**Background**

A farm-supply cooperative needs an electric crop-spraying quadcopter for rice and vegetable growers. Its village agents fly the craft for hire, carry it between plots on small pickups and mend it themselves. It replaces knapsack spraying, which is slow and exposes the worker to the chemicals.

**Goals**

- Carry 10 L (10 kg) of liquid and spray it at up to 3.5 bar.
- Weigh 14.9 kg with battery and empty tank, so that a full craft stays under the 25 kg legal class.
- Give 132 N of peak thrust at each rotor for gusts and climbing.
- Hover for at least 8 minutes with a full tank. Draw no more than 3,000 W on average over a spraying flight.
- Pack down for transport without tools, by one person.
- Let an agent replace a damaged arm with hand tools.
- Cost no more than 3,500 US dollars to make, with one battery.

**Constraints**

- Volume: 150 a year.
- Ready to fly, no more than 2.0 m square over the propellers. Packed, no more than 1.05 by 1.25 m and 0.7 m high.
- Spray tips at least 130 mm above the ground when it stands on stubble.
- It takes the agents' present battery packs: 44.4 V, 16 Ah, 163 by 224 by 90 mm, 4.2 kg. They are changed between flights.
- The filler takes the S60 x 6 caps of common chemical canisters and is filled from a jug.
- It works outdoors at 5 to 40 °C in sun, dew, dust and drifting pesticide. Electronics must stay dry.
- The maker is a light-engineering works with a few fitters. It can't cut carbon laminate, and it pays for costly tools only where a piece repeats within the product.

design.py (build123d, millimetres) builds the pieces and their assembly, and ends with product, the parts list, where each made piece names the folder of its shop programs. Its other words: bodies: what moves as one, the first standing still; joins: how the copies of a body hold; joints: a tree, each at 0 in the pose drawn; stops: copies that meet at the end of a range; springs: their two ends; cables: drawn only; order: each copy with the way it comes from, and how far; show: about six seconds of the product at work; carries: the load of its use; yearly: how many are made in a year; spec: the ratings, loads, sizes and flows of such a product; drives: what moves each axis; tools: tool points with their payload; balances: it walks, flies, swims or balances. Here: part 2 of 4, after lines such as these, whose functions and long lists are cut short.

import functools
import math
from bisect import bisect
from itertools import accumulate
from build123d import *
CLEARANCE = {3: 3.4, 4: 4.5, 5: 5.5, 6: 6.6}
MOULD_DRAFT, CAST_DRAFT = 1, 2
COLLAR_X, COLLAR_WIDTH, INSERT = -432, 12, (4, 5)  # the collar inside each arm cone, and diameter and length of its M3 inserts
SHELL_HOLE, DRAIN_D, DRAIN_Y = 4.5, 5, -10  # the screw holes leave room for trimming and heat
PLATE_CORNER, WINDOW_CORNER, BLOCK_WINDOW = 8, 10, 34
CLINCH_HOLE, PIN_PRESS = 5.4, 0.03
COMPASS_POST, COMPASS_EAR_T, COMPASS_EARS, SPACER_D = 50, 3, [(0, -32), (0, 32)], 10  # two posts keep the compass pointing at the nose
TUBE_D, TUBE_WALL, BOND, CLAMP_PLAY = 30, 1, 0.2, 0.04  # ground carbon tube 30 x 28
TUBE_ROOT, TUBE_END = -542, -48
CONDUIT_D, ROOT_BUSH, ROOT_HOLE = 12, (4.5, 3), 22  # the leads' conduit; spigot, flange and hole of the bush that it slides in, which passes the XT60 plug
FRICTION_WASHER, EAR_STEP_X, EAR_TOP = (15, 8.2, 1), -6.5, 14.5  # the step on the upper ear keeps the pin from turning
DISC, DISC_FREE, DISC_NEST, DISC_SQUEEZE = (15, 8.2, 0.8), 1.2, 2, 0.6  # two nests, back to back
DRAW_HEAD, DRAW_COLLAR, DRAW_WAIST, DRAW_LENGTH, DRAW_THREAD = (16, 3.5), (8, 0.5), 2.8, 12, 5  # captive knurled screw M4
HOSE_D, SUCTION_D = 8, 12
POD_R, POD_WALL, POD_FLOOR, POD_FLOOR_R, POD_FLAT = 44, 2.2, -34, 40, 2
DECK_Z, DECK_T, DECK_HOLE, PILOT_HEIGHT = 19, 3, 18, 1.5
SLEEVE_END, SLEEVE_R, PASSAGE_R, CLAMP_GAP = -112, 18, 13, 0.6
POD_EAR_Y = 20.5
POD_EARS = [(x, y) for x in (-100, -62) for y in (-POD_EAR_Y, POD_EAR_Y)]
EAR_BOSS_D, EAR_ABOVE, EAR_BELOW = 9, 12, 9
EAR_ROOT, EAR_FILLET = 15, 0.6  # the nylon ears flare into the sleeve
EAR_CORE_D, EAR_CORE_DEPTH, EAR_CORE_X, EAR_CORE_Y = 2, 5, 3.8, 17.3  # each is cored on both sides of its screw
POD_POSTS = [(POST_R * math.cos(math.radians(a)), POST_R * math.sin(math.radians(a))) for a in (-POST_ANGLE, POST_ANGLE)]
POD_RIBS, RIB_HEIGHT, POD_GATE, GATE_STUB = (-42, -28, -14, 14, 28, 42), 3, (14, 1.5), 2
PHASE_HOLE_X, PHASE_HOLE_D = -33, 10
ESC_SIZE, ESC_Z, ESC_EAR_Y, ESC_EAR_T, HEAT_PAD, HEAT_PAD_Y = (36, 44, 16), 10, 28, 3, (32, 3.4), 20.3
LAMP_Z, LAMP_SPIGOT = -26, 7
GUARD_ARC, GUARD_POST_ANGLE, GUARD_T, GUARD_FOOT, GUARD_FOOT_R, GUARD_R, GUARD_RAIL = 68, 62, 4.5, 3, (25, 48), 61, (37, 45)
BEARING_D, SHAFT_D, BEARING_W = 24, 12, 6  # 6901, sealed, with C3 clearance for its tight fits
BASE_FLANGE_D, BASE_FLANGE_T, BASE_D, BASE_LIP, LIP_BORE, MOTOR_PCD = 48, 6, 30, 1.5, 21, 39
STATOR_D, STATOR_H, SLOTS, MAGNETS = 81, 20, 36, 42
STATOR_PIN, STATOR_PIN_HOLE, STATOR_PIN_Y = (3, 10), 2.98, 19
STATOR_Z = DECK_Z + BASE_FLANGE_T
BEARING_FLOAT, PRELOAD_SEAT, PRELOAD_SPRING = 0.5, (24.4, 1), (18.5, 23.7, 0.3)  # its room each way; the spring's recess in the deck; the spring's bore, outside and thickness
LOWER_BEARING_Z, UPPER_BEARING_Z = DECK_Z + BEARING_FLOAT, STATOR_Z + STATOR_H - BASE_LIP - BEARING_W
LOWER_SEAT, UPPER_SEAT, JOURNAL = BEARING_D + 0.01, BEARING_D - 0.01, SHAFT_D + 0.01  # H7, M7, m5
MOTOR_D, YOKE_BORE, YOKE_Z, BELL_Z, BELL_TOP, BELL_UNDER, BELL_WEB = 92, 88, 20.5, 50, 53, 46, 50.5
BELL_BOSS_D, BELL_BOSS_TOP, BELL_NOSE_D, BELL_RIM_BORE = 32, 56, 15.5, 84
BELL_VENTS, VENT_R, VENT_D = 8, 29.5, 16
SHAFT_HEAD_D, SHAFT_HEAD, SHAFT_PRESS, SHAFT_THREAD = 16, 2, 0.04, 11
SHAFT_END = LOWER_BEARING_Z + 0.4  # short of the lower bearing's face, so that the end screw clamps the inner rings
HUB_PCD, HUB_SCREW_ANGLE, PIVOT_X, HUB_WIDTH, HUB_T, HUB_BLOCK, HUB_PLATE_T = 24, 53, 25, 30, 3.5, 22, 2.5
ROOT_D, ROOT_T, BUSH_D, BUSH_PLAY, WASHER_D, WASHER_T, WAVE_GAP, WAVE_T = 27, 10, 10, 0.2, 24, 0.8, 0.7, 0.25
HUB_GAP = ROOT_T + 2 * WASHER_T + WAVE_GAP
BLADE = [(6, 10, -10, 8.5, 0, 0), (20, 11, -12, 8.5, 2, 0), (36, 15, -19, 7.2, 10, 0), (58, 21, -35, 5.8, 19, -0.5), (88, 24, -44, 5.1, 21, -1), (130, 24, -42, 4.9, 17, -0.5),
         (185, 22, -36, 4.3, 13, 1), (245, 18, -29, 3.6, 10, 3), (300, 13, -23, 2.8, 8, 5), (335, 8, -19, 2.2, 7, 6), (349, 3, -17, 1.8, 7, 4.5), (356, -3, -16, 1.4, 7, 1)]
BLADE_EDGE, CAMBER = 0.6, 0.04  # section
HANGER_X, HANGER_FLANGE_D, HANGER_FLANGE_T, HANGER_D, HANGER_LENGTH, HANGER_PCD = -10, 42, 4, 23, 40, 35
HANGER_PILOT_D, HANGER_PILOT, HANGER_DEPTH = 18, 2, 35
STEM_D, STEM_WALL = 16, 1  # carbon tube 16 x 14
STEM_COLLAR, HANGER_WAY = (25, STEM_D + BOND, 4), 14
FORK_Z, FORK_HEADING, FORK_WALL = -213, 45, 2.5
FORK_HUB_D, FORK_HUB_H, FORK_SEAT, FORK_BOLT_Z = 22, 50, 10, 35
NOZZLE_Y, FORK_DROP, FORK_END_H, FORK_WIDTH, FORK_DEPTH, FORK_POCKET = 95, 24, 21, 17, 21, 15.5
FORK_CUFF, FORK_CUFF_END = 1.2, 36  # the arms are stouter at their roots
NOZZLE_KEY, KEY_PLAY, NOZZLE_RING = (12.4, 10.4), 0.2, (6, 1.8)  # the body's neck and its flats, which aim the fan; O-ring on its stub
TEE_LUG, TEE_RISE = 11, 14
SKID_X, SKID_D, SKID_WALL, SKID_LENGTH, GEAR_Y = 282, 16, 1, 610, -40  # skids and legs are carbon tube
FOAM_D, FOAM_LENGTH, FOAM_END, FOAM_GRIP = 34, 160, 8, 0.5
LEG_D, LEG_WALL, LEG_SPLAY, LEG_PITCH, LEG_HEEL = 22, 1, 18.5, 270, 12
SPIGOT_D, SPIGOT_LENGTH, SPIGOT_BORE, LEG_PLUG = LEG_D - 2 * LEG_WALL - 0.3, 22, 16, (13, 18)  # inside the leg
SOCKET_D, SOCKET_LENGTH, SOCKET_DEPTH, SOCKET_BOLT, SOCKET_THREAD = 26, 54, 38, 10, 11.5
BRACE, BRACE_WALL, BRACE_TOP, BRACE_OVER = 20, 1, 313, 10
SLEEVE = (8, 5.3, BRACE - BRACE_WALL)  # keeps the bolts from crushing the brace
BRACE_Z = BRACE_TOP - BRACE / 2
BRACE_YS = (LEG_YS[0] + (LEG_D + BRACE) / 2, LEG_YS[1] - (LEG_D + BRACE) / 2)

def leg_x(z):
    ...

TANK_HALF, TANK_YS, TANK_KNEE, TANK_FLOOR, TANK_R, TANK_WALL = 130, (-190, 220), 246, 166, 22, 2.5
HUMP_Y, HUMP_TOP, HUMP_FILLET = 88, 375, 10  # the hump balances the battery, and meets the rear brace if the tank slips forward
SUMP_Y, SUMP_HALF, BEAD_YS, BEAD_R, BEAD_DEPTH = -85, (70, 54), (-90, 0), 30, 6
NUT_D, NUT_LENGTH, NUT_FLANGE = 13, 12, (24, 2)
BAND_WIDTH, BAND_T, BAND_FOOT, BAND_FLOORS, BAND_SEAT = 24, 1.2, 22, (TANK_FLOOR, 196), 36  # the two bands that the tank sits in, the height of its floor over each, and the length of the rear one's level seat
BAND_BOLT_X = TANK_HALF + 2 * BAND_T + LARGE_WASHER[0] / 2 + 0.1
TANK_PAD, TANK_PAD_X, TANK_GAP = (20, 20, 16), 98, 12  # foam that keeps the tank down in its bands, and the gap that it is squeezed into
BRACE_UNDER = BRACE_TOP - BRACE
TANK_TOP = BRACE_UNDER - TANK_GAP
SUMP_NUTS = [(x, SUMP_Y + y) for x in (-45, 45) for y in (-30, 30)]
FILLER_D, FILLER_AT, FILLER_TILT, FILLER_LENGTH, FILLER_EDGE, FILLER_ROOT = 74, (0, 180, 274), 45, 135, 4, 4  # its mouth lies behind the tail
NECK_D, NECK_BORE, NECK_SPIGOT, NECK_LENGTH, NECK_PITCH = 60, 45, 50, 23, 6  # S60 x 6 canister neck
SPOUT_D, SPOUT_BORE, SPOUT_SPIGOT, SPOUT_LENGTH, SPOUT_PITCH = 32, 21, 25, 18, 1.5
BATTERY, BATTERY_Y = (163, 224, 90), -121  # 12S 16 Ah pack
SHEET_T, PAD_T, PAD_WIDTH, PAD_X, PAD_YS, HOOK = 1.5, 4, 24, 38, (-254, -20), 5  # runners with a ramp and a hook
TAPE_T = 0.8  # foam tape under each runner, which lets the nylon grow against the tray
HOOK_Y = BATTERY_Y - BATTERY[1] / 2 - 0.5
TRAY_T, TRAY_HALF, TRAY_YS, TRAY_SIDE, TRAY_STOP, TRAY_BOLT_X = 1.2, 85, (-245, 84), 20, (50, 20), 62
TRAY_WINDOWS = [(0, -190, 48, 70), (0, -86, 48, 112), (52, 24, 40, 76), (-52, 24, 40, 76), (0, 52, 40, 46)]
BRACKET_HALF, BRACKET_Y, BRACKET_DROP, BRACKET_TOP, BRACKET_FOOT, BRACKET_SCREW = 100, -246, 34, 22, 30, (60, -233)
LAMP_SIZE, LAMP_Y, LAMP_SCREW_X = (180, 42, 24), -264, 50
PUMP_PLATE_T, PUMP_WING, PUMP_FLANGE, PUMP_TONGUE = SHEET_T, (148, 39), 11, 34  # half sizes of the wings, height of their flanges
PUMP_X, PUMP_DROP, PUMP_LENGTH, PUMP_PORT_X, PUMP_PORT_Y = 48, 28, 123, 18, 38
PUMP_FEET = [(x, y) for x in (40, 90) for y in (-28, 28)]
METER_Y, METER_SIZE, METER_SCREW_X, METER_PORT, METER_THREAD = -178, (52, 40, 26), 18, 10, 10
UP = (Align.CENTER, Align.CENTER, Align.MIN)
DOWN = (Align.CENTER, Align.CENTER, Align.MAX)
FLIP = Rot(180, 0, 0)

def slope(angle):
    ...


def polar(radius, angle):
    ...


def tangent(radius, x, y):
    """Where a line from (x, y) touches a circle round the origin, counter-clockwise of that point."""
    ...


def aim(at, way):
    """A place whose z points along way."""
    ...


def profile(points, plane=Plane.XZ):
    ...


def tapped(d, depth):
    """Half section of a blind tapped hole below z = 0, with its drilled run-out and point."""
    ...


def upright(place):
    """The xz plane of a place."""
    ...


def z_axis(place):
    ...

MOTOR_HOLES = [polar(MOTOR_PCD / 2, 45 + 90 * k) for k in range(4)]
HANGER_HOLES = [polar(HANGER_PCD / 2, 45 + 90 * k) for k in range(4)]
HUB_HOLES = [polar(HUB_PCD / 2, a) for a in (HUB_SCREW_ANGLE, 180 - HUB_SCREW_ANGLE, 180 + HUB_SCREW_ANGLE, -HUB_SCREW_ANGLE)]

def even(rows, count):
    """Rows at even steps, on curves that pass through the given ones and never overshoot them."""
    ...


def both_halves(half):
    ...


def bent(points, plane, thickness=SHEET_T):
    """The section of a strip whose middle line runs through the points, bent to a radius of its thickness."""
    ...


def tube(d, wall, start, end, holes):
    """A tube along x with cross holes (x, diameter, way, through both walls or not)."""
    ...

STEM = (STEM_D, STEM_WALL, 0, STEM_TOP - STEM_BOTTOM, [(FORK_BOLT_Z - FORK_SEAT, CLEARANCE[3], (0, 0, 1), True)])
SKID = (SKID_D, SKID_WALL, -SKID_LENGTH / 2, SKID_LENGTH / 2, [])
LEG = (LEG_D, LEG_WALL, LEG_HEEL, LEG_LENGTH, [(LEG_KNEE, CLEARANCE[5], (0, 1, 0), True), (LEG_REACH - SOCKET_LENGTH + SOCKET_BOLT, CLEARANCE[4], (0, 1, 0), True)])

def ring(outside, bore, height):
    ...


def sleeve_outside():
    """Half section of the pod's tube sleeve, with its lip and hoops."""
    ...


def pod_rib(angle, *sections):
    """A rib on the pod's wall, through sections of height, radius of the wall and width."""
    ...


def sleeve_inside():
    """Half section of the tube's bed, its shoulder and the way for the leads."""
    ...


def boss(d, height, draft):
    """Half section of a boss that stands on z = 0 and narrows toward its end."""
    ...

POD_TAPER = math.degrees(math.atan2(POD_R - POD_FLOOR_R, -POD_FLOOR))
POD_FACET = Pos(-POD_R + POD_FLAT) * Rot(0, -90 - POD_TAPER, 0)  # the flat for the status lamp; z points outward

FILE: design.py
LAMP_PLACE = POD_FACET * Pos(LAMP_Z / math.cos(math.radians(POD_TAPER)))


def pod_bowl(wall):
    floor = POD_FLOOR + wall
    with BuildPart() as bowl:
        revolve(profile([(0, 0), (POD_R - wall, 0), (POD_R - wall + floor * slope(POD_TAPER), floor), (0, floor)]), Axis.Z)
        fillet(bowl.faces().sort_by(Axis.Z)[0].edges(), 3.5 - wall)
        split(bisect_by=Plane(POD_FACET).offset(-wall), keep=Keep.BOTTOM)
    return bowl.part


def pod_bottom_room():
    """What the mould's core forms in the pod bottom."""
    with BuildPart() as room:
        add(pod_bowl(POD_WALL))
        revolve(sleeve_inside(), Axis.X, -180)
        with Locations((TUBE_END + 2, 0, 0)):  # the gap across which the four screws clamp the tube
            Box(TUBE_END + 3 - SLEEVE_END, 4 * SLEEVE_R, CLAMP_GAP, align=(Align.MAX, Align.CENTER, Align.MAX))
        for x, y in POD_POSTS:
            place = Pos(x, y, POD_FLOOR)
            revolve(profile(boss(8, -POD_FLOOR, 0.6), upright(place)), z_axis(place), mode=Mode.SUBTRACT)
        for place in (Pos(x + side * EAR_CORE_X, math.copysign(EAR_CORE_Y, y)) for x, y in POD_EARS for side in (-1, 1)):
            revolve(profile(boss(EAR_CORE_D, -EAR_CORE_DEPTH, MOULD_DRAFT), upright(place)), z_axis(place))
    return room.part


def pod_ear():
    """A clamp ear of the pod bottom, round its screw, upside down. Its root lies toward -y, in the sleeve's wall."""
    r, root = EAR_BOSS_D / 2 + EAR_BELOW * slope(MOULD_DRAFT), (EAR_ROOT / 2, TUBE_D / 2 - POD_EAR_Y)
    flank = [root, tangent(r, *root)]
    with BuildPart() as ear:
        with BuildSketch():
            Circle(r)
            Polygon(*flank, *((-x, y) for x, y in flank[::-1]), align=None)
        extrude(amount=EAR_BELOW, taper=MOULD_DRAFT)
    return ear.part


def pod_bottom_moulding():
    ear = pod_ear()
    with BuildPart() as bottom:
        add(pod_bowl(0))
        revolve(sleeve_outside(), Axis.X, -180)
        for x, y in POD_EARS:
            add(Pos(x, y) * Rot(0, 0, 180 if y > 0 else 0) * FLIP * ear)
        fillet(bottom.edges().filter_by(Axis.X).filter_by_position(Axis.Z, -EAR_BELOW - 0.1, -EAR_BELOW + 0.1), EAR_FILLET)
        for angle in POD_RIBS:
            add(pod_rib(angle, (0, POD_R, 2), (POD_FLOOR + 4, POD_FLOOR_R + 0.5, 1.3)))
        add(pod_bottom_room(), mode=Mode.SUBTRACT)
        for (x, y), depth in [*((at, EAR_BELOW) for at in POD_EARS), *((at, -POD_FLOOR) for at in POD_POSTS)]:
            with Locations((x, y, 0)):
                Cone(CLEARANCE[4] / 2 + depth * slope(0.55), CLEARANCE[4] / 2, depth, align=DOWN, mode=Mode.SUBTRACT)
        for d, (x, y) in [(HANGER_PILOT_D + 0.3, (0, 0)), *((CLEARANCE[3], at) for at in HANGER_HOLES)]:
            with Locations((HANGER_X + x, y, POD_FLOOR)):
                Cylinder(d / 2, POD_WALL, align=UP, mode=Mode.SUBTRACT)
    return bottom.part


def make_pod_bottom():
    with BuildPart() as bottom:
        add(pod_bottom_moulding())
        with Locations(LAMP_PLACE):
            Cylinder(LAMP_SPIGOT / 2, 3 * POD_WALL, mode=Mode.SUBTRACT)
    return bottom.part


def guard_r(z):
    """The inside of the guard's cage."""
    return GUARD_FOOT_R[1] + (GUARD_R - GUARD_FOOT_R[1]) * (z - POD_FLOOR) / (GUARD_RAIL[1] - POD_FLOOR)


def make_guard():
    sole, top = POD_FLOOR - GUARD_FOOT, GUARD_RAIL[1]
    start = upright(Rot(0, 0, -GUARD_ARC))
    with BuildPart() as guard:
        revolve(profile([(guard_r(sole), sole), (guard_r(sole) + GUARD_T, sole), (GUARD_R + GUARD_T, top), (GUARD_R, top)], start), Axis.Z, 2 * GUARD_ARC)
        # two windows between three posts, and the ends of the rail standing out past the outer posts
        for first, last in ((0, GUARD_POST_ANGLE), (-GUARD_POST_ANGLE, 0), (GUARD_POST_ANGLE, 120), (-120, -GUARD_POST_ANGLE)):
            for z, half in ((sole, 3), (GUARD_RAIL[0], 4.5)):
                with BuildSketch(Plane.XY.offset(z)):
                    middle, opening = (first + last) / 2, (last - first) / 2
                    apex = Vector(polar(half / math.sin(math.radians(opening)), middle))
                    Polygon(apex, apex + Vector(polar(2 * GUARD_R, first)), apex + Vector(polar(2 * GUARD_R, last)), align=None)
            loft(ruled=True, mode=Mode.SUBTRACT)
        revolve(profile([(GUARD_FOOT_R[0], sole), (guard_r(sole), sole), (GUARD_FOOT_R[1], POD_FLOOR), (GUARD_FOOT_R[0], POD_FLOOR)], start), Axis.Z, 2 * GUARD_ARC)
        with Locations(*((x, y, sole) for x, y in POD_POSTS)):
            Cylinder(CLEARANCE[4] / 2, GUARD_FOOT, align=UP, mode=Mode.SUBTRACT)
    return guard.part


# ---------------------------------------------------------------- motor and propeller

BASE_TOP = STATOR_Z + STATOR_H
BASE_OUTSIDE = [(BASE_D / 2 - 0.5, BASE_TOP), ((BASE_D - 0.04) / 2, BASE_TOP - 0.5), ((BASE_D - 0.04) / 2, STATOR_Z), (BASE_FLANGE_D / 2, STATOR_Z), (BASE_FLANGE_D / 2, DECK_Z + 0.5), (BASE_FLANGE_D / 2 - 0.5, DECK_Z)]
BASE_BORE = [(BEARING_D / 2 + 0.4, DECK_Z), (LOWER_SEAT / 2, DECK_Z + 0.4), (LOWER_SEAT / 2, UPPER_BEARING_Z - 1), (UPPER_SEAT / 2, UPPER_BEARING_Z), (UPPER_SEAT / 2, BASE_TOP - BASE_LIP),
             (LIP_BORE / 2, BASE_TOP - BASE_LIP), (LIP_BORE / 2, BASE_TOP)]


def make_motor_base():
    with BuildPart() as base:
        revolve(profile(BASE_OUTSIDE + BASE_BORE), Axis.Z)
        with Locations(*((x, y, DECK_Z) for x, y in MOTOR_HOLES)):
            Cylinder(4 / 2, BASE_FLANGE_T, align=UP, mode=Mode.SUBTRACT)
        with Locations((0, STATOR_PIN_Y, DECK_Z)):
            Cylinder(STATOR_PIN_HOLE / 2, BASE_FLANGE_T, align=UP, mode=Mode.SUBTRACT)
    return base.part


SHAFT_SPACER = (15, SHAFT_D + 0.2, UPPER_BEARING_Z - LOWER_BEARING_Z - BEARING_W)
SPACER = (BEARING_D - 0.1, LIP_BORE, SHAFT_SPACER[2] - BEARING_FLOAT)
BUSH = (BUSH_D, 5.1, HUB_GAP)


def make_bearing_spacer():
    """Set in retaining compound, it keeps the upper bearing on its lip and stands clear of the floating one."""
    return ring(*SPACER)


def make_shaft_spacer():
    return ring(*SHAFT_SPACER)


def make_blade_bush():
    return ring(*BUSH)


BELL_NOSE = UPPER_BEARING_Z + BEARING_W
BELL_LOWER = [(BELL_NOSE_D / 2, BELL_NOSE), (BELL_NOSE_D / 2, BELL_UNDER), (YOKE_BORE / 2 - 0.5, BELL_UNDER), ((YOKE_BORE - 0.06) / 2, BELL_UNDER + 0.5), ((YOKE_BORE - 0.06) / 2, BELL_Z), (MOTOR_D / 2, BELL_Z)]
BELL_UPPER = [(BELL_BOSS_D / 2, BELL_BOSS_TOP), (BELL_BOSS_D / 2, BELL_TOP), (MOTOR_D / 2 - 1.5, BELL_TOP), (MOTOR_D / 2, BELL_TOP - 1.5)]


def make_bell():
    """With its shaft and magnet ring it is balanced to G6.3, by epoxy putty against the rim of the recess."""
    with BuildPart() as bell:
        revolve(profile([(SHAFT_D / 2, BELL_NOSE), *BELL_LOWER, *BELL_UPPER[::-1], (SHAFT_D / 2 + 0.5, BELL_BOSS_TOP), (SHAFT_D / 2, BELL_BOSS_TOP - 0.5)]), Axis.Z)
        with BuildSketch(Plane.XY.offset(BELL_UNDER)):
            Circle(BELL_RIM_BORE / 2)
            Circle(BELL_BOSS_D / 2, mode=Mode.SUBTRACT)
        extrude(amount=BELL_WEB - BELL_UNDER, mode=Mode.SUBTRACT)
        with BuildSketch(Plane.XY.offset(BELL_UNDER)):
            with PolarLocations(VENT_R, BELL_VENTS):
                Circle(VENT_D / 2)
            with Locations(*HUB_HOLES):
                Circle(4 / 2)
        extrude(amount=BELL_BOSS_TOP - BELL_UNDER, mode=Mode.SUBTRACT)
    return bell.part


SHAFT_RELIEF = 1.1


def shaft_outside(stock=0):
    """From the threaded end to the head; stock is left on journal and press seat for grinding."""
    r, seat = JOURNAL / 2 + stock, (SHAFT_D + SHAFT_PRESS) / 2 + stock
    return [(SHAFT_D / 2 - 0.5, SHAFT_END), (r, SHAFT_END + 0.5 + stock), (r, BELL_NOSE), (seat, BELL_NOSE + 0.5), (seat, BELL_BOSS_TOP), (SHAFT_HEAD_D / 2, BELL_BOSS_TOP), (SHAFT_HEAD_D / 2, BELL_BOSS_TOP + SHAFT_HEAD)]


def make_motor_shaft():
    with BuildPart() as shaft:
        revolve(profile([(0, SHAFT_END), *shaft_outside(), (0, BELL_BOSS_TOP + SHAFT_HEAD)]), Axis.Z)
        low, r = BELL_BOSS_TOP - SHAFT_RELIEF, SHAFT_D / 2 - 0.2
        revolve(profile([(r, low), (SHAFT_D, low), (SHAFT_D, BELL_BOSS_TOP), (r, BELL_BOSS_TOP)]), Axis.Z, mode=Mode.SUBTRACT)
        revolve(profile(tapped(5, SHAFT_THREAD), upright(Pos(0, 0, SHAFT_END) * FLIP)), Axis.Z, mode=Mode.SUBTRACT)
    return shaft.part


HUB_PILOT = SHAFT_HEAD_D + 0.1


def make_propeller_hub():
    with BuildPart() as hub:
        with BuildSketch():
            SlotCenterToCenter(2 * PIVOT_X, HUB_WIDTH)
        extrude(amount=HUB_T)
        with BuildSketch(Plane.XY.offset(HUB_T)):
            Rectangle(HUB_BLOCK, HUB_WIDTH)
        extrude(amount=HUB_GAP)
        for d, places in ((HUB_PILOT, [(0, 0)]), (CLEARANCE[4], HUB_HOLES), (BUSH[1], [(-PIVOT_X, 0), (PIVOT_X, 0)])):
            with Locations(*places):
                Cylinder(d / 2, HUB_T + HUB_GAP, align=UP, mode=Mode.SUBTRACT)
    return hub.part


def make_hub_plate():
    with BuildPart() as plate:
        with BuildSketch():
            SlotCenterToCenter(2 * PIVOT_X, HUB_WIDTH)
            with Locations(*HUB_HOLES):
                Circle(CLEARANCE[4] / 2, mode=Mode.SUBTRACT)
            with Locations((-PIVOT_X, 0), (PIVOT_X, 0)):
                Circle(5.3 / 2, mode=Mode.SUBTRACT)
        extrude(amount=HUB_PLATE_T)
    return plate.part


def airfoil(x, lead, trail, thick, pitch, rise, hand):
    """A section of the blade: a plump oval at the root, further out a cambered airfoil."""
    oval, points = max(0, min(1, (50 - x) / 30)), []
    for k in range(24):
        t = 2 * math.pi * (k + 6) / 24
        u = (1 + math.cos(t)) / 2
        y = lead + (trail - lead) * u
        arch = (1 - oval) * 4 * CAMBER * (lead - trail) * u * (1 - u)
        rim = math.copysign(abs(round(math.sin(t), 6)) ** 0.3, math.sin(t)) * BLADE_EDGE / 2
        belly = math.sin(t) * (thick - BLADE_EDGE) / 2 * (oval + (1 - oval) * 1.3 * math.sqrt(1 - u))
        points.append((x, hand * y, rise + y * slope(pitch) + arch - rim - belly))
    return Face(Wire(Edge.make_spline([Vector(p) for p in points], periodic=True, parameters=list(range(25)))))


def make_blade(hand):
    """hand 1 turns counter-clockwise seen from above. Neck and eye are solid; at full speed the blade pulls 2 kN, which is 12 MPa beside the bore."""
    lean = ROOT_T / 2 * slope(2)
    with BuildPart() as blade:
        loft([airfoil(*row, hand) for row in even(BLADE, 24)])
        revolve(profile([(0, -ROOT_T / 2), (ROOT_D / 2 - lean, -ROOT_T / 2), (ROOT_D / 2, 0), (ROOT_D / 2 - lean, ROOT_T / 2), (0, ROOT_T / 2)], Plane.YZ), Axis.Z)
        Cylinder((BUSH_D + BUSH_PLAY) / 2, ROOT_T, mode=Mode.SUBTRACT)
    return blade.part


# ---------------------------------------------------------------- nozzle hanger

HANGER_OUTSIDE = [(HANGER_D / 2 - 1, -HANGER_LENGTH), (HANGER_D / 2, 1 - HANGER_LENGTH), (HANGER_D / 2, -HANGER_FLANGE_T), (HANGER_FLANGE_D / 2 - 1, -HANGER_FLANGE_T),
                  (HANGER_FLANGE_D / 2, 1 - HANGER_FLANGE_T), (HANGER_FLANGE_D / 2, 0), (HANGER_PILOT_D / 2, 0), (HANGER_PILOT_D / 2, HANGER_PILOT - 0.5), (HANGER_PILOT_D / 2 - 0.5, HANGER_PILOT)]
HANGER_BORE = [(STEM_D / 2 + 0.55, -HANGER_LENGTH), ((STEM_D + BOND) / 2, 0.5 - HANGER_LENGTH), ((STEM_D + BOND) / 2, HANGER_DEPTH - HANGER_LENGTH),
               (HANGER_WAY / 2, HANGER_DEPTH - HANGER_LENGTH), (HANGER_WAY / 2, HANGER_PILOT)]


def make_hanger_socket():
    """The stem is bonded in with a gauge on the nozzle fork, which sets its heading."""
    with BuildPart() as socket:
        revolve(profile(HANGER_OUTSIDE + HANGER_BORE[::-1]), Axis.Z)
        with Locations(*HANGER_HOLES):
            Cylinder(3 / 2, HANGER_FLANGE_T, align=DOWN, mode=Mode.SUBTRACT)
    return socket.part


def make_hanger_stem():
    return tube(*STEM)


def make_stem_collar():
    """Bonded on the stem, it seats on the fork's hub and covers its mouth."""
    return ring(*STEM_COLLAR)


def fork_hub_r(z):
    return FORK_HUB_D / 2 - z * slope(0.6)


def fork_underside():
    """All that lies under the nozzle fork's lower edge, which is its parting line."""
    knee, foot = FORK_HUB_D / 2 + 1, NOZZLE_Y - FORK_HUB_D / 2 - 1
    edge = [(knee, 0), (foot, -FORK_DROP), (2 * NOZZLE_Y, -FORK_DROP), (2 * NOZZLE_Y, -3 * FORK_DROP)]
    return profile(edge + [(-y, z) for y, z in edge[::-1]], Plane.YZ)


def fork_beam(wall):
    """Both arms of the nozzle fork, or with a wall the channel in them."""
    half, low, high, end = FORK_WIDTH / 2 - wall, -FORK_DROP, FORK_DEPTH - wall, FORK_END_H - FORK_DROP - 3 - wall
    with BuildPart() as beam:
        extrude(profile([(-half, low), (half, low), (half - (high - low) * slope(1.5), high), (-half + (high - low) * slope(1.5), high)]), amount=NOZZLE_Y, both=True)
        extrude(profile([(-NOZZLE_Y, low), (NOZZLE_Y, low), (NOZZLE_Y, end), (0, high), (-NOZZLE_Y, end)], Plane.YZ), amount=FORK_WIDTH, both=True, mode=Mode.INTERSECT)
        fillet([e for e in beam.edges() if e.center().Z > end and abs(e.center().X) > 1 and 1 < abs(e.center().Y) < NOZZLE_Y - 1], 3.5 - wall)
    return beam.part


def fork_cuffs(wall):
    """The stouter roots of both arms, or with a wall the channel in them."""
    end, low, high = FORK_CUFF_END - wall, -FORK_DROP, FORK_HUB_H
    with BuildPart() as cuffs:
        add(fork_beam(wall - FORK_CUFF))
        extrude(profile(both_halves([(end + (high - low) * slope(1.5) / 2, low), (end - (high - low) * slope(1.5) / 2, high)]), Plane.YZ), amount=FORK_WIDTH, both=True, mode=Mode.INTERSECT)
    return cuffs.part


def nozzle_key(play):
    with BuildSketch() as key:
        Circle((NOZZLE_KEY[0] + play) / 2)
        Rectangle(NOZZLE_KEY[1] + play, 2 * NOZZLE_KEY[0], mode=Mode.INTERSECT)
    return key.sketch


def fork_posts(way=1):
    """Hub and end bosses of the nozzle fork; inside the channel their draft runs the other way."""
    with BuildPart() as posts:
        with Locations((0, 0, -FORK_DROP)):
            Cone(fork_hub_r(-way * FORK_DROP), fork_hub_r(way * FORK_HUB_H), FORK_HUB_H + FORK_DROP, align=UP)
        with Locations((0, -NOZZLE_Y, -FORK_DROP), (0, NOZZLE_Y, -FORK_DROP)):
            Cone(fork_hub_r(0), fork_hub_r(way * FORK_END_H), FORK_END_H, align=UP)
    return posts.part


def fork_room():
    """What the mould's core forms in the nozzle fork."""
    with BuildPart() as room:
        add(fork_beam(FORK_WALL))
        add(fork_cuffs(FORK_WALL))
        add(fork_posts(-1), mode=Mode.SUBTRACT)
        Cone(fork_hub_r(0) - FORK_WALL, fork_hub_r(0) - FORK_WALL - 0.2, FORK_SEAT - FORK_WALL, align=UP)
    return room.part


def fork_moulding():
    depth = FORK_HUB_H - FORK_SEAT
    with BuildPart() as fork:
        add(fork_beam(0))
        add(fork_cuffs(0))
        add(fork_posts())
        extrude(fork_underside(), amount=FORK_HUB_D, both=True, mode=Mode.SUBTRACT)
        add(fork_room(), mode=Mode.SUBTRACT)
        with Locations((0, 0, FORK_SEAT)):
            Cone((STEM_D + BOND) / 2, (STEM_D + BOND) / 2 + depth * slope(0.5), depth, align=UP, mode=Mode.SUBTRACT)
            Cone(DRAIN_D / 2 - 0.1, DRAIN_D / 2, FORK_WALL, align=DOWN, mode=Mode.SUBTRACT)  # the pod drains through the stem
        with Locations((0, -NOZZLE_Y, FORK_WALL - FORK_DROP), (0, NOZZLE_Y, FORK_WALL - FORK_DROP)):
            Cone(FORK_POCKET / 2, FORK_POCKET / 2 + FORK_END_H * slope(MOULD_DRAFT), FORK_END_H, align=UP, mode=Mode.SUBTRACT)
        with BuildSketch(Plane.XY.offset(-FORK_DROP)):
            with Locations((0, -NOZZLE_Y), (0, NOZZLE_Y)):
                add(nozzle_key(KEY_PLAY))
        extrude(amount=FORK_WALL, mode=Mode.SUBTRACT)
    return fork.part


def make_nozzle_fork():
    with BuildPart() as fork:
        add(fork_moulding())
        with Locations(aim((0, 0, FORK_BOLT_Z), (1, 0, 0))):
            Cylinder(CLEARANCE[3] / 2, 2 * FORK_HUB_D, mode=Mode.SUBTRACT)
    return fork.part


# ---------------------------------------------------------------- landing gear

def make_leg():
    return tube(*LEG)


def make_skid():
    return tube(*SKID)


SKID_HOLE, SPIGOT_END = SKID_D + BOND, LEG_HEEL + SPIGOT_LENGTH
SKID_TEE = [(SPIGOT_D / 2 - 0.5, SPIGOT_END), (SPIGOT_D / 2, SPIGOT_END - 0.5), (SPIGOT_D / 2, LEG_HEEL), (LEG_D / 2, LEG_HEEL), (LEG_D / 2, 0)]


def make_skid_tee():
    """Its spigot is bonded into the leg, and the skid into its hole. The ball end leaves the foam 6 mm to give."""
    with BuildPart() as tee:
        Sphere(LEG_D / 2, arc_size2=0, align=DOWN)
        revolve(profile([*SKID_TEE, (0, 0), (0, LEG_HEEL + 2), (SPIGOT_BORE / 2, LEG_HEEL + 2), (SPIGOT_BORE / 2, SPIGOT_END)]), Axis.Z)
        Cylinder(SKID_HOLE / 2, 2 * LEG_D, rotation=(90, 0, 0), mode=Mode.SUBTRACT)
    return tee.part


def make_leg_plug():  # keeps the brace bolt from crushing the leg
    """A stepped rod carries it down the leg, and a waxed pin through the bolt holes holds it while the epoxy sets."""
    with BuildPart() as plug:
        add(ring(SPIGOT_D, *LEG_PLUG))
        with Locations(aim((0, 0, LEG_PLUG[1] / 2), (0, 1, 0))):
            Cylinder(CLEARANCE[6] / 2, 2 * LEG_D, mode=Mode.SUBTRACT)
    return plug.part


SOCKET_TOP = Pos(0, 0, SOCKET_LENGTH) * Rot(0, LEG_SPLAY, 0)  # the face under the frame
SOCKET_OUTSIDE = [(SOCKET_D / 2 - 0.7, 0), (SOCKET_D / 2, 0.7), (SOCKET_D / 2, SOCKET_LENGTH + 6)]
SOCKET_BORE = [(LEG_D / 2 + 0.55, 0), ((LEG_D + BOND) / 2, 0.5), ((LEG_D + BOND) / 2, SOCKET_DEPTH)]


def make_leg_socket():
    with BuildPart() as socket:
        revolve(profile([*SOCKET_OUTSIDE, (0, SOCKET_LENGTH + 6), (0, SOCKET_DEPTH), *SOCKET_BORE[::-1]]), Axis.Z)
        split(bisect_by=Plane(SOCKET_TOP), keep=Keep.BOTTOM)
        revolve(profile(tapped(6, SOCKET_THREAD), upright(SOCKET_TOP)), z_axis(SOCKET_TOP), mode=Mode.SUBTRACT)
        with Locations(aim((0, 0, SOCKET_BOLT), (0, 1, 0))):
            Cylinder(CLEARANCE[4] / 2, 2 * SOCKET_D, mode=Mode.SUBTRACT)
    return socket.part


BRACE_HALF = leg_x(BRACE_Z) + BRACE_OVER
BRACE_XS = (-BAND_BOLT_X, -TRAY_BOLT_X, TRAY_BOLT_X, BAND_BOLT_X)
BRACE_HOLES = [*((x, (0, 0, 1)) for x in BRACE_XS), *((side * leg_x(BRACE_Z), (0, 1, 0)) for side in (-1, 1))]


def make_brace():
    with BuildPart() as brace:
        with BuildSketch(Plane.YZ):
            Rectangle(BRACE, BRACE)
            Rectangle(BRACE - 2 * BRACE_WALL, BRACE - 2 * BRACE_WALL, mode=Mode.SUBTRACT)
        extrude(amount=BRACE_HALF, both=True)
        with Locations(*(aim((x, 0, 0), way) for x, way in BRACE_HOLES)):
            Cylinder(CLEARANCE[5] / 2, BRACE, mode=Mode.SUBTRACT)
            Cylinder((SLEEVE[0] + 0.2) / 2, BRACE, align=UP, mode=Mode.SUBTRACT)
    return brace.part


def make_crush_sleeve():
    return ring(*SLEEVE)


def make_foam_foot():
    """Closed at z = 0, where the skid ends, and open toward -z."""
    with BuildPart() as foot:
        with Locations((0, 0, FOAM_END)):
            Cylinder(FOAM_D / 2, FOAM_LENGTH, align=DOWN)
        fillet(foot.edges().filter_by(GeomType.CIRCLE), 7)
        Cylinder((SKID_D - FOAM_GRIP) / 2, FOAM_LENGTH, align=DOWN, mode=Mode.SUBTRACT)
    return foot.part


# ---------------------------------------------------------------- tank and what hangs on it

FILLER = Pos(FILLER_AT) * Rot(-FILLER_TILT, 0, 0)
NECK = FILLER * Pos(0, 0, FILLER_LENGTH)
TANK_NUTS = [Pos(x, y, TANK_FLOOR) * FLIP for x, y in SUMP_NUTS]
SPOUT = Pos(0, SUMP_Y, TANK_FLOOR) * FLIP


def tank_front():
    """The tank seen from the front, less its corner radius: upright walls over a funnel."""
    with BuildSketch(Plane.XZ) as section:
        Polygon(*both_halves([(SUMP_HALF[0], TANK_FLOOR), (TANK_HALF, TANK_KNEE), (TANK_HALF, HUMP_TOP)]), align=None)
        offset(amount=-TANK_R, kind=Kind.INTERSECTION)
    return section.sketch

def tank_side():
    """The same from the side: it lies under both braces and rises behind them. Its floor is level over each band."""
    (front, rear), seat = TANK_YS, [(BRACE_YS[1] + end * BAND_SEAT / 2, BAND_FLOORS[1]) for end in (-1, 1)]
    with BuildSketch(Plane.YZ) as section:
        Polygon((front, TANK_FLOOR), (SUMP_Y + SUMP_HALF[1], TANK_FLOOR), *seat, (rear, TANK_KNEE), (rear, HUMP_TOP), (HUMP_Y, HUMP_TOP), (HUMP_Y, TANK_TOP), (front, TANK_TOP), align=None)
        offset(amount=-TANK_R, kind=Kind.INTERSECTION)
        fillet([section.vertices().sort_by_distance(hollow)[0] for hollow in ((HUMP_Y, TANK_TOP), seat[0])], TANK_R + HUMP_FILLET)
    return section.sketch


def tank_body(wall):
    """The tank's outside with its filler closed, or with a wall the room in it."""
    with BuildPart() as body:
        extrude(tank_front(), amount=2 * TANK_HALF, both=True)
        extrude(tank_side(), amount=2 * TANK_HALF, both=True, mode=Mode.INTERSECT)
        offset(amount=TANK_R - wall, kind=Kind.ARC)
        with Locations(*(aim((0, y, TANK_TOP + BEAD_R - BEAD_DEPTH), (1, 0, 0)) for y in BEAD_YS)):
            Cylinder(BEAD_R + wall, 3 * TANK_HALF, mode=Mode.SUBTRACT)
        with Locations(FILLER):
            Cylinder(FILLER_D / 2 - wall, FILLER_LENGTH - wall, align=UP)
        fillet(body.edges(Select.NEW), FILLER_ROOT + wall)
        fillet(body.faces().sort_by(z_axis(NECK))[-1].edges(), FILLER_EDGE - wall)
    return body.part


def make_tank():
    """Holds 10 L below the lip of its filler. Only filler and outlet pierce its wall."""
    with BuildPart() as tank:
        add(tank_body(0))
        add(tank_body(TANK_WALL), mode=Mode.SUBTRACT)
        for place, d in ((NECK, NECK_SPIGOT), (SPOUT, SPOUT_SPIGOT)):
            with Locations(place):
                Cylinder(d / 2, 3 * TANK_WALL, mode=Mode.SUBTRACT)
    return tank.part


FUNNEL = math.degrees(math.atan2(TANK_KNEE - TANK_FLOOR, TANK_HALF - SUMP_HALF[0]))


def band_corners(floor):
    """The corners of a band's middle line, from its bottom to the end of its right foot; the tank lies on z = 0."""
    mid, foot = BAND_T / 2, BRACE_UNDER - floor - BAND_T / 2
    return [(SUMP_HALF[0] + (floor - TANK_FLOOR) / slope(FUNNEL) + mid * slope(FUNNEL / 2), -mid), (TANK_HALF + mid, TANK_KNEE - floor - mid * slope(45 - FUNNEL / 2)), (TANK_HALF + mid, foot), (TANK_HALF + BAND_FOOT, foot)]


def tank_band(floor):
    """Hangs under a brace and cradles the tank's floor and funnel. With a full tank each of its ends carries 80 N at most."""
    radii = [1.5 * BAND_T, TANK_R + BAND_T / 2, TANK_R + BAND_T / 2]
    with BuildPart() as band:
        with BuildSketch(Plane.XZ):
            with BuildLine():
                FilletPolyline(*both_halves(band_corners(floor)[::-1]), radius=radii + radii[::-1])
            trace(line_width=BAND_T)
        extrude(amount=BAND_WIDTH / 2, both=True)
        with Locations((-BAND_BOLT_X, 0, BRACE_UNDER - floor), (BAND_BOLT_X, 0, BRACE_UNDER - floor)):
            Cylinder(CLEARANCE[5] / 2, BAND_T, align=DOWN, mode=Mode.SUBTRACT)
    return band.part


def make_front_band():
    return tank_band(BAND_FLOORS[0])


def make_rear_band():
    return tank_band(BAND_FLOORS[1])


TRAY_HOLES = [(CLEARANCE[5], [(x, y) for y in BRACE_YS for x in BRACE_XS[1:3]]), (CLEARANCE[4], [(side * BRACKET_SCREW[0], BRACKET_SCREW[1]) for side in (-1, 1)])]
STOP_Y = BATTERY_Y + BATTERY[1] / 2 + TRAY_T / 2 + 0.5
STOP_WINDOW = (TRAY_STOP[0] + 6, TRAY_STOP[1] + 8)
RELIEF = 3


def tray_openings():
    with BuildSketch() as openings:
        for x, y, width, length in TRAY_WINDOWS:
            with Locations((x, y)):
                RectangleRounded(width, length, WINDOW_CORNER)
        for d, places in TRAY_HOLES:
            with Locations(*places):
                Circle(d / 2)
        with Locations((0, STOP_Y - 1.5 * TRAY_T - RELIEF)):
            Rectangle(*STOP_WINDOW, align=(Align.CENTER, Align.MIN))
    return openings.sketch


def make_battery_tray():
    """Its underside lies on z = 0. A tab raised from the floor stops the battery."""
    mid, side = TRAY_T / 2, TRAY_HALF - TRAY_T / 2
    with BuildPart() as tray:
        extrude(bent([(-side, TRAY_SIDE), (-side, mid), (side, mid), (side, TRAY_SIDE)], Plane.XZ.offset(-TRAY_YS[1]), TRAY_T), amount=TRAY_YS[1] - TRAY_YS[0], dir=(0, -1, 0))
        extrude(tray_openings(), amount=TRAY_T, mode=Mode.SUBTRACT)
        extrude(bent([(STOP_Y - 1.5 * TRAY_T - RELIEF, mid), (STOP_Y, mid), (STOP_Y, TRAY_STOP[1])], Plane.YZ, TRAY_T), amount=TRAY_STOP[0] / 2, both=True)
    return tray.part


def make_battery_pad():
    """A runner. The pack rides up the ramp and drops behind the hook; to take it out, its nose is lifted over the hook."""
    front, rear = PAD_YS
    side = [(front, 0), (rear, 0), (rear, PAD_T), (HOOK_Y, PAD_T), (HOOK_Y, PAD_T + HOOK), (HOOK_Y - 3, PAD_T + HOOK), (front, 1.2)]
    with BuildPart() as pad:
        extrude(profile(side, Plane.YZ), amount=PAD_WIDTH / 2, both=True)
    return pad.part


BRACKET_SLOTS, BRACKET_SLOT_X, BRACKET_ARCH = (44, 19), 74, (76, 8, 11)  # length and height of the outer slots; span, rise and width of the arched one between them
BRACKET_HOLES = [(side * BRACKET_SCREW[0], BRACKET_SCREW[1]) for side in (-1, 1)], [(side * LAMP_SCREW_X, LAMP_Y) for side in (-1, 1)]


def bracket_openings():
    """About the middle of the bracket's web, with y upward."""
    span, rise, width = BRACKET_ARCH
    with BuildSketch() as openings:
        with Locations((-BRACKET_SLOT_X, 0), (BRACKET_SLOT_X, 0)):
            SlotOverall(*BRACKET_SLOTS)
        SlotArc(Edge.make_three_point_arc((-span / 2, -rise / 2), (0, rise / 2), (span / 2, -rise / 2)), width)
    return openings.sketch


def make_lamp_bracket():
    """A Z whose top lies on z = 0, under the tray's nose."""
    mid = SHEET_T / 2
    with BuildPart() as bracket:
        extrude(bent([(BRACKET_Y + BRACKET_TOP, -mid), (BRACKET_Y, -mid), (BRACKET_Y, mid - BRACKET_DROP), (BRACKET_Y - BRACKET_FOOT, mid - BRACKET_DROP)], Plane.YZ), amount=BRACKET_HALF, both=True)
        with BuildSketch(Plane.XZ.offset(-BRACKET_Y)):
            with Locations((0, -BRACKET_DROP / 2)):
                add(bracket_openings())
        extrude(amount=SHEET_T, both=True, mode=Mode.SUBTRACT)
        with Locations(*BRACKET_HOLES[0], *BRACKET_HOLES[1]):
            Cylinder(CLEARANCE[4] / 2, BRACKET_DROP, align=DOWN, mode=Mode.SUBTRACT)
    return bracket.part


PUMP_PLATE = [(PUMP_TONGUE, METER_Y - 14), (PUMP_TONGUE, SUMP_Y - PUMP_WING[1]), (PUMP_WING[0], SUMP_Y - PUMP_WING[1]), (PUMP_WING[0], SUMP_Y + PUMP_WING[1])]
PUMP_FLANGES = [(1, -PUMP_WING[0], PUMP_WING[0]), (-1, -PUMP_WING[0], -PUMP_TONGUE - RELIEF), (-1, PUMP_TONGUE + RELIEF, PUMP_WING[0])]  # side, from x, to x
PUMP_PLANS = [Pos(0, SUMP_Y) * Rot(0, 0, a) * Pos(PUMP_X) for a in (0, 180)]


def pump_deck():
    with BuildSketch() as flat:
        Polygon(*both_halves(PUMP_PLATE), align=None)
        fillet(flat.vertices().group_by(Axis.Y)[0], 6)
        for d, places in [(SPOUT_D + 14, [(0, SUMP_Y)]), (CLEARANCE[5], SUMP_NUTS), (40, [pump * Pos(65) for pump in PUMP_PLANS]),
                          (CLEARANCE[4], [*(pump * Pos(at) for pump in PUMP_PLANS for at in PUMP_FEET), (-METER_SCREW_X, METER_Y), (METER_SCREW_X, METER_Y)])]:
            with Locations(*places):
                Circle(d / 2, mode=Mode.SUBTRACT)
    return flat.sketch


def make_pump_plate():
    """Its flanges keep the wings' first mode near 100 Hz, above the pumps' speed."""
    mid, edge = PUMP_PLATE_T / 2, PUMP_WING[1] + 1.5 * PUMP_PLATE_T
    with BuildPart() as plate:
        extrude(pump_deck(), amount=PUMP_PLATE_T)
        for side, start, end in PUMP_FLANGES:
            extrude(bent([(SUMP_Y + side * (edge - 2 * RELIEF), mid), (SUMP_Y + side * edge, mid), (SUMP_Y + side * edge, PUMP_FLANGE)], Plane.YZ.offset(start)), amount=end - start, dir=(1, 0, 0))
    return plate.part


# ---------------------------------------------------------------- bought parts

CAP_HEADS = {3: (5.5, 3, 2.5), 4: (7, 4, 3), 5: (8.5, 5, 4)}  # ISO 4762: diameter, height, key
BUTTON_HEADS = {3: (5.7, 1.65, 2), 4: (7.6, 2.2, 2.5), 5: (9.5, 2.75, 3), 6: (10.5, 3.3, 4)}  # ISO 7380
LOCK_NUTS = {3: (5.5, 2.4, 4), 4: (7, 3.2, 5), 5: (8, 4.7, 6.2), 8: (13, 4, 5.5)}  # ISO 10511, and a thin all-metal M8: flats, hexagon, height


def hexagon(flats, z=0):
    with BuildSketch(Plane.XY.offset(z)) as sketch:
        RegularPolygon(flats / 2, 6, major_radius=False)
    return sketch.sketch


@functools.cache
def make_screw(heads, d, length):
    across, height, key = (CAP_HEADS if heads == "cap" else BUTTON_HEADS)[d]
    r = across / 2
    head = [(r, 0.9 * height), (0.9 * r, height)] if heads == "cap" else [(r, 0.15 * height), (0.9 * r, 0.4 * height), (0.45 * r, height)]
    with BuildPart() as screw:
        revolve(profile([(0, -length), (0.38 * d, -length), (d / 2, 0.12 * d - length), (d / 2, 0), (r, 0), *head, (0, height)]), Axis.Z)
        extrude(hexagon(key, height), amount=-0.55 * height, mode=Mode.SUBTRACT)
    return screw.part


@functools.cache
def make_lock_nut(d):
    flats, body, height = LOCK_NUTS[d]
    with BuildPart() as nut:
        extrude(hexagon(flats), amount=body)
        with Locations((0, 0, body)):
            Cone(0.47 * flats, 0.4 * flats, height - body, align=UP)
        Cylinder(d / 2, height, align=UP, mode=Mode.SUBTRACT)
    return nut.part


def make_insert():
    with BuildPart() as insert:
        Cylinder(INSERT[0] / 2, INSERT[1], align=DOWN)
        Cylinder(3 / 2, INSERT[1], align=DOWN, mode=Mode.SUBTRACT)
    return insert.part


def make_pin(d, length):
    with BuildPart() as pin:
        Cylinder(d / 2, length, align=UP)
        chamfer(pin.edges().filter_by(GeomType.CIRCLE), d / 10)
    return pin.part


def make_clinch_nut():
    with BuildPart() as nut:
        revolve(profile([(2, -0.9), (CLINCH_HOLE / 2, -0.9), (CLINCH_HOLE / 2, 0), (3.95, 0), (3.95, 2), (2, 2)]), Axis.Z)
    return nut.part


def make_disc_spring():
    """At its free height; fitted, each nest is 0.3 flatter."""
    outside, bore, thick = DISC
    with BuildPart() as disc:
        revolve(profile([(outside / 2, 0), (outside / 2, thick), (bore / 2, DISC_FREE), (bore / 2, DISC_FREE - thick)]), Axis.Z)
    return disc.part


def make_friction_washer():
    """Bonded to the hinge lug on z = 0; its chamfer leads the lug into the fork."""
    with BuildPart() as washer:
        add(ring(*FRICTION_WASHER))
        chamfer(washer.edges().filter_by(GeomType.CIRCLE).group_by(SortBy.RADIUS)[-1].sort_by(Axis.Z)[-1], 0.5)
    return washer.part


def make_wave_spring(bore, outside, gap, thick):
    """Three waves."""
    rims = [Edge.make_spline([(*polar(d / 2, a), gap * math.cos(math.radians(1.5 * a)) ** 2) for a in range(0, 360, 15)], periodic=True) for d in (bore, outside)]
    with BuildPart() as spring:
        add(Solid.extrude(Face.make_surface_from_curves(*rims), (0, 0, thick)))
    return spring.part


def make_o_ring(bore, cord):
    with BuildPart() as seal:
        Torus((bore + cord) / 2, cord / 2)
    return seal.part


def make_phase_grommet():
    r = PHASE_HOLE_D / 2
    with BuildPart() as grommet:
        revolve(profile([(r - 1.2, 1.2), (r + 1.3, 1.2), (r + 1.3, 0), (r, 0), (r, -DECK_T), (r + 1.3, -DECK_T), (r + 1.3, -DECK_T - 1.2), (r - 1.2, -DECK_T - 1.2)]), Axis.Z)
    return grommet.part


KNOB_SHANK = 6


def make_lock_knob():
    """DIN 464 M3."""
    with BuildPart() as knob:
        revolve(profile([(0, -KNOB_SHANK), (1.5, -KNOB_SHANK), (1.5, 0), (3, 0), (3, 5), (6, 5), (6, 7.2), (5.7, 7.5), (0, 7.5)]), Axis.Z)
    return knob.part


def make_draw_screw():
    """Only its end is threaded; the waist runs free in the thread that keeps it."""
    (head, height), (collar, rise), r, neck = DRAW_HEAD, DRAW_COLLAR, DRAW_WAIST / 2, DRAW_THREAD - DRAW_LENGTH
    with BuildPart() as screw:
        revolve(profile([(0, -DRAW_LENGTH), (r, -DRAW_LENGTH), (2, 0.6 - DRAW_LENGTH), (2, neck), (r, neck), (r, 0), (collar / 2, 0), (collar / 2, rise), (head / 2, rise), (head / 2, rise + height - 0.4),
                         (head / 2 - 0.4, rise + height), (0, rise + height)]), Axis.Z)
    return screw.part


def make_root_bush():
    """Its spigot points along +z into the tube, and its funnel leads the arm's plugs through."""
    (spigot, flange), r, hole = ROOT_BUSH, TUBE_D / 2 - TUBE_WALL + 0.02, ROOT_HOLE / 2
    with BuildPart() as bush:
        revolve(profile([(hole, -flange), (TUBE_D / 2, -flange), (TUBE_D / 2, 0), (r, 0), (r, spigot - 1), (r - 0.5, spigot), (r - 1, spigot), (hole, 0)]), Axis.Z)
        fillet(bush.edges().filter_by(GeomType.CIRCLE).group_by(SortBy.RADIUS)[0].sort_by(Axis.Z)[0], flange - 0.5)
    return bush.part


def make_compass_post():
    with BuildPart() as post:
        extrude(hexagon(7), amount=COMPASS_POST)
        with Locations((0, 0, 0), (0, 0, COMPASS_POST)):
            Cylinder(4 / 2, 24, mode=Mode.SUBTRACT)
    return post.part


def make_tank_nut():
    """A blind boss with a moulded-in brass thread; its flange is spin-welded to the tank's outside."""
    with BuildPart() as nut:
        Cylinder(NUT_FLANGE[0] / 2, NUT_FLANGE[1], align=UP)
        Cylinder(NUT_D / 2, NUT_LENGTH, align=UP)
        with Locations((0, 0, NUT_LENGTH)):
            Cylinder(5 / 2, NUT_LENGTH - 1, align=DOWN, mode=Mode.SUBTRACT)
    return nut.part


def make_pad_tape():
    """From the tray's front edge to the runner's end."""
    with BuildPart() as tape:
        with Locations((0, TRAY_YS[0])):
            Box(PAD_WIDTH, PAD_YS[1] - TRAY_YS[0], TAPE_T, align=(Align.CENTER, Align.MIN, Align.MIN))
    return tape.part


def make_tank_pad():
    """At its free thickness, under z = 0."""
    with BuildPart() as pad:
        Box(*TANK_PAD, align=DOWN)
    return pad.part


def make_stator():
    """Laminated star with a coil on each tooth."""
    r = STATOR_D / 2
    with BuildPart() as stator:
        Cylinder(27, STATOR_H, align=UP)
        with PolarLocations(r - 1.5, SLOTS):
            Box(2.9, 5.4, STATOR_H, align=UP)
        with Locations((0, 0, -2.5)):
            with PolarLocations(32.5, SLOTS):
                Box(11.4, 4.2, STATOR_H + 5, align=UP)
        Cylinder(BASE_D / 2, STATOR_H, align=UP, mode=Mode.SUBTRACT)
        with PolarLocations(21, 6):
            Cylinder(3.5, STATOR_H, align=UP, mode=Mode.SUBTRACT)
        with Locations((0, STATOR_PIN_Y, 0)):
            Cylinder(STATOR_PIN[0] / 2 + 0.1, STATOR_H, align=UP, mode=Mode.SUBTRACT)
    return stator.part


def make_magnet_ring():
    with BuildPart() as rotor:
        add(ring(MOTOR_D, YOKE_BORE, BELL_Z - YOKE_Z))
        with Locations((0, 0, STATOR_Z - YOKE_Z)):
            with PolarLocations(STATOR_D / 2 + 2.05, MAGNETS):
                Box(3, 5, STATOR_H, align=UP)
    return rotor.part


def make_speed_controller():
    """Its metal lid, at z = 0, lies on the pod's heat pads with thermal paste."""
    with BuildPart() as esc:
        Box(*ESC_SIZE, align=DOWN)
        fillet(esc.edges().filter_by(Axis.Z), 4)
        with BuildSketch():
            SlotCenterToCenter(2 * ESC_EAR_Y, 9, rotation=90)
            with Locations((0, -ESC_EAR_Y), (0, ESC_EAR_Y)):
                Circle(CLEARANCE[3] / 2, mode=Mode.SUBTRACT)
        extrude(amount=-ESC_EAR_T)
    return esc.part


def make_status_lamp():
    with BuildPart() as lamp:
        extrude(profile([(-5.5, 0), (5.5, 0), (8, 19), (4, 19), (-5.5, 5)]), amount=10, both=True)
        fillet(lamp.edges().group_by(Axis.Z)[-1], 1.5)
        Cylinder((LAMP_SPIGOT - 0.1) / 2, POD_WALL + 1, align=DOWN)
    return lamp.part


NOZZLE_LENGTH, NOZZLE_STUB, NOZZLE_BORE = 54, 10, 5


def make_nozzle_body():
    """Hangs from z = 0, with its anti-drip valve toward +y."""
    with BuildPart() as body:
        revolve(profile([(0, NOZZLE_STUB), (5, NOZZLE_STUB), (5, 0), (9.5, 0), (9.5, -7), (8, -8), (8, -18), (10, -20), (10, -40), (7.5, -42), (7.5, -NOZZLE_LENGTH - 8), (0, -NOZZLE_LENGTH - 8)]), Axis.Z)
        extrude(nozzle_key(0), amount=FORK_WALL - 0.3)
        valve = aim((0, 0, -30), (0, 1, 0))
        revolve(profile([(0, 0), (7.5, 0), (7.5, 14), (13, 15), (13, 28), (11, 30), (6.5, 30), (6, 40), (0, 40)], upright(valve)), z_axis(valve))
        with Locations(valve * Pos(0, 0, 16)):
            with PolarLocations(13, 8):
                Box(2, 3, 11, align=UP)
        Cylinder(NOZZLE_BORE / 2, 3 * NOZZLE_LENGTH, mode=Mode.SUBTRACT)
    return body.part


def make_nozzle_cap():
    """Quarter-turn cap with its flat-fan tip."""
    with BuildPart() as cap:
        revolve(profile([(7.5, 0), (11.5, 0), (12, -3), (12, -16), (9, -21), (6.5, -22), (5.5, -29), (0.8, -30), (0.8, -27), (NOZZLE_BORE / 2, -24), (NOZZLE_BORE / 2, -8), (7.5, -8)]), Axis.Z)
        with Locations((0, 13, -3), (0, -13, -3)):
            Box(4, 4, 14, align=DOWN)
        with Locations((0, 0, -30)):
            Box(1.6, 14, 3, mode=Mode.SUBTRACT)
    return cap.part


CONNECTOR_LENGTH, CONNECTOR_SEAT = 29, 9


def make_nozzle_connector():
    """Its hexagon stands clear above the fork. Drawn down on the fork's floor, its seat squeezes the O-ring on the body's stub by a sixth."""
    with BuildPart() as connector:
        r, seat = FORK_POCKET / 2 - 0.25, CONNECTOR_SEAT
        revolve(profile([(5, 0), (r, 0), (r, 19), (5.5, 19), (5.5, 26), (7, 26), (7, CONNECTOR_LENGTH), (HOSE_D / 2, CONNECTOR_LENGTH), (HOSE_D / 2, 12), (NOZZLE_BORE / 2, 12), (NOZZLE_BORE / 2, seat), (5, seat)]), Axis.Z)
        with BuildSketch(Plane.XY.offset(19)):
            add(hexagon(15))
            Circle(HOSE_D / 2, mode=Mode.SUBTRACT)
        extrude(amount=5)
    return connector.part


TEE_PORT = 20


def push_in(port):
    """Half section of a push-in port for the pressure hose."""
    return profile([(0, 0), (5, 0), (5, 3), (6.5, 6), (6.5, TEE_PORT - 4), (5, TEE_PORT - 4), (5, TEE_PORT - 2), (7, TEE_PORT - 2), (7, TEE_PORT), (0, TEE_PORT)], upright(port))


def tee(ways):
    with BuildPart() as piece:
        Sphere(5.5)
        for port in (aim((0, 0, 0), way) for way in ways):
            revolve(push_in(port), z_axis(port))
    return piece.part


def make_hanger_tee():
    """Inlet upward, outlets along y, and a lug below for the fork's bolt."""
    ways = [(0, 0, 1), (0, 1, 0), (0, -1, 0)]
    with BuildPart() as piece:
        add(tee(ways))
        with Locations((TEE_LUG / 2 - 0.5, 0, -3)):
            Box(TEE_LUG, 9, TEE_RISE + 1.5, align=DOWN)
        with Locations(aim((0, 0, -TEE_RISE), (1, 0, 0))):
            Cylinder(CLEARANCE[3] / 2, 2 * TEE_LUG, mode=Mode.SUBTRACT)
        with Locations(*(aim((0, 0, 0), way) for way in ways)):
            Cylinder(NOZZLE_BORE / 2, TEE_PORT, align=UP, mode=Mode.SUBTRACT)
    return piece.part


TEE_STEM = 14


def make_meter_tee():
    """Outlets along x, and a threaded stem upward."""
    ways = [(1, 0, 0), (-1, 0, 0)]
    with BuildPart() as piece:
        add(tee(ways))
        Cylinder(6, TEE_STEM, align=UP)
        Cylinder(5, TEE_STEM + 6, align=UP)
        with Locations(*(aim((0, 0, 0), way) for way in [*ways, (0, 0, 1)])):
            Cylinder(NOZZLE_BORE / 2, TEE_PORT, align=UP, mode=Mode.SUBTRACT)
    return piece.part


def make_flow_meter():
    """Two turbines in one case, which hangs from z = 0. Each has an inlet at one side and an outlet below."""
    width, _, height = METER_SIZE
    with BuildPart() as meter:
        Box(*METER_SIZE, align=DOWN)
        fillet(meter.edges().filter_by(Axis.Z), 6)
        for side in (1, -1):
            with Locations(aim((0, -side * METER_PORT, -height / 2 - 3), (side, 0, 0))):
                Cylinder(6.5, width / 2 + 8, align=UP)
                Cylinder(NOZZLE_BORE / 2, width, align=UP, mode=Mode.SUBTRACT)
            with Locations((0, -side * METER_PORT, -height)):
                Cylinder(5, 8, align=UP, mode=Mode.SUBTRACT)
                Cylinder(NOZZLE_BORE / 2, height / 2, align=UP, mode=Mode.SUBTRACT)
            with Locations((side * METER_SCREW_X, 0, 0)):
                Cylinder(4 / 2, METER_THREAD, align=DOWN, mode=Mode.SUBTRACT)
    return meter.part


PUMP_AXIS = Rot(0, 90, 0)


def pump_rotor_section(gap):
    return profile([(0, 30 - gap), (3 + gap, 30 - gap), (3 + gap, 62 - gap), (13 + 5 * gap, 62 - gap), (13 + 5 * gap, 108 + gap), (3 + gap, 108 + gap), (3 + gap, PUMP_LENGTH), (0, PUMP_LENGTH)], upright(PUMP_AXIS))


def barb(port, d, start, end):
    """Half section of a hose barb with the union nut that clamps the hose on it."""
    return profile([(0, start), (d / 2 + 2.5, start), (d / 2 + 2.5, end - 3), (d / 2, end - 3), (d / 2, end), (0, end)], upright(port))


def make_pump_case(inlet):
    """Diaphragm head at x = 0, motor toward +x, feet upward. The head goes on either way round: inlet 1 draws from +y, -1 from -y."""
    with BuildPart() as pump:
        with BuildSketch(Plane.YZ):
            RectangleRounded(48, 48, 10)
        extrude(amount=50)
        revolve(profile([(0, 50), (21, 50), (21, 108), (22, 108), (22, PUMP_LENGTH - 3), (19, PUMP_LENGTH), (0, PUMP_LENGTH)], upright(PUMP_AXIS)), Axis.X)
        with Locations((65, 0, PUMP_DROP)):
            Box(66, 70, 8, align=DOWN)
        with Locations(*((x, y, PUMP_DROP) for x, y in PUMP_FEET)):
            Cylinder(4 / 2, 8, align=DOWN, mode=Mode.SUBTRACT)
        for way, d, bore in ((inlet, 10.5, 7), (-inlet, 6.5, 4.5)):
            port = aim((PUMP_PORT_X, 0, 0), (0, way, 0))
            revolve(barb(port, d, 22, PUMP_PORT_Y), z_axis(port))
            with Locations(port):
                Cylinder(bore / 2, PUMP_PORT_Y, align=UP, mode=Mode.SUBTRACT)
        revolve(pump_rotor_section(0.05), Axis.X, mode=Mode.SUBTRACT)
    return pump.part


def make_pump_rotor():
    with BuildPart() as rotor:
        revolve(pump_rotor_section(0), Axis.X)
    return rotor.part


OUTLET_BARB, OUTLET_ANGLES, OUTLET_DROP, OUTLET_END = 34, (242, 298), 12, 21


def make_tank_outlet():
    """Its flange seals on the spout's end, at z = 0, and turns to any heading under its nut; z points away from the tank. Its strainer stands in the sump."""
    with BuildPart() as outlet:
        revolve(profile([(15, 0), (15, 2), (12, 2), (12, OUTLET_END), (0, OUTLET_END), (0, OUTLET_END - 3), (8, OUTLET_END - 3), (8, -34), (9.5, -34), (10, 0)]), Axis.Z)
        for port in (aim((0, 0, OUTLET_DROP), (*polar(1, angle), 0)) for angle in OUTLET_ANGLES):
            with Locations(port * Pos(0, 0, 9)):
                Cylinder(5.25, OUTLET_BARB - 9, align=UP)
            revolve(barb(port, 10.5, 21, OUTLET_BARB), z_axis(port))
            with Locations(port):
                Cylinder(3.5, OUTLET_BARB, align=UP, mode=Mode.SUBTRACT)
        for angle in (0, 60, 120):
            with Locations(Rot(0, 0, angle) * Pos(0, 0, -14)):
                Box(3, 22, 17, align=DOWN, mode=Mode.SUBTRACT)
    return outlet.part


def make_outlet_nut():
    r = SPOUT_D / 2
    with BuildPart() as nut:
        revolve(profile([(r, -12), (r + 3, -12), (r + 3, 4.5), (12.2, 4.5), (12.2, 2), (r, 2)]), Axis.Z)
        with Locations((0, 0, -12)):
            with PolarLocations(r + 3, 8):
                Cylinder(1.5, 15, align=UP)
    return nut.part


def make_tank_boss(d, bore, spigot, length):
    """A threaded boss whose flange is spin-welded to the tank."""
    with BuildPart() as piece:
        revolve(profile([(bore / 2, -TANK_WALL), (spigot / 2 - 0.1, -TANK_WALL), (spigot / 2 - 0.1, 0), (d / 2 + 2, 0), (d / 2 + 2, 3), (d / 2, 3), (d / 2, length), (bore / 2, length)]), Axis.Z)
    return piece.part
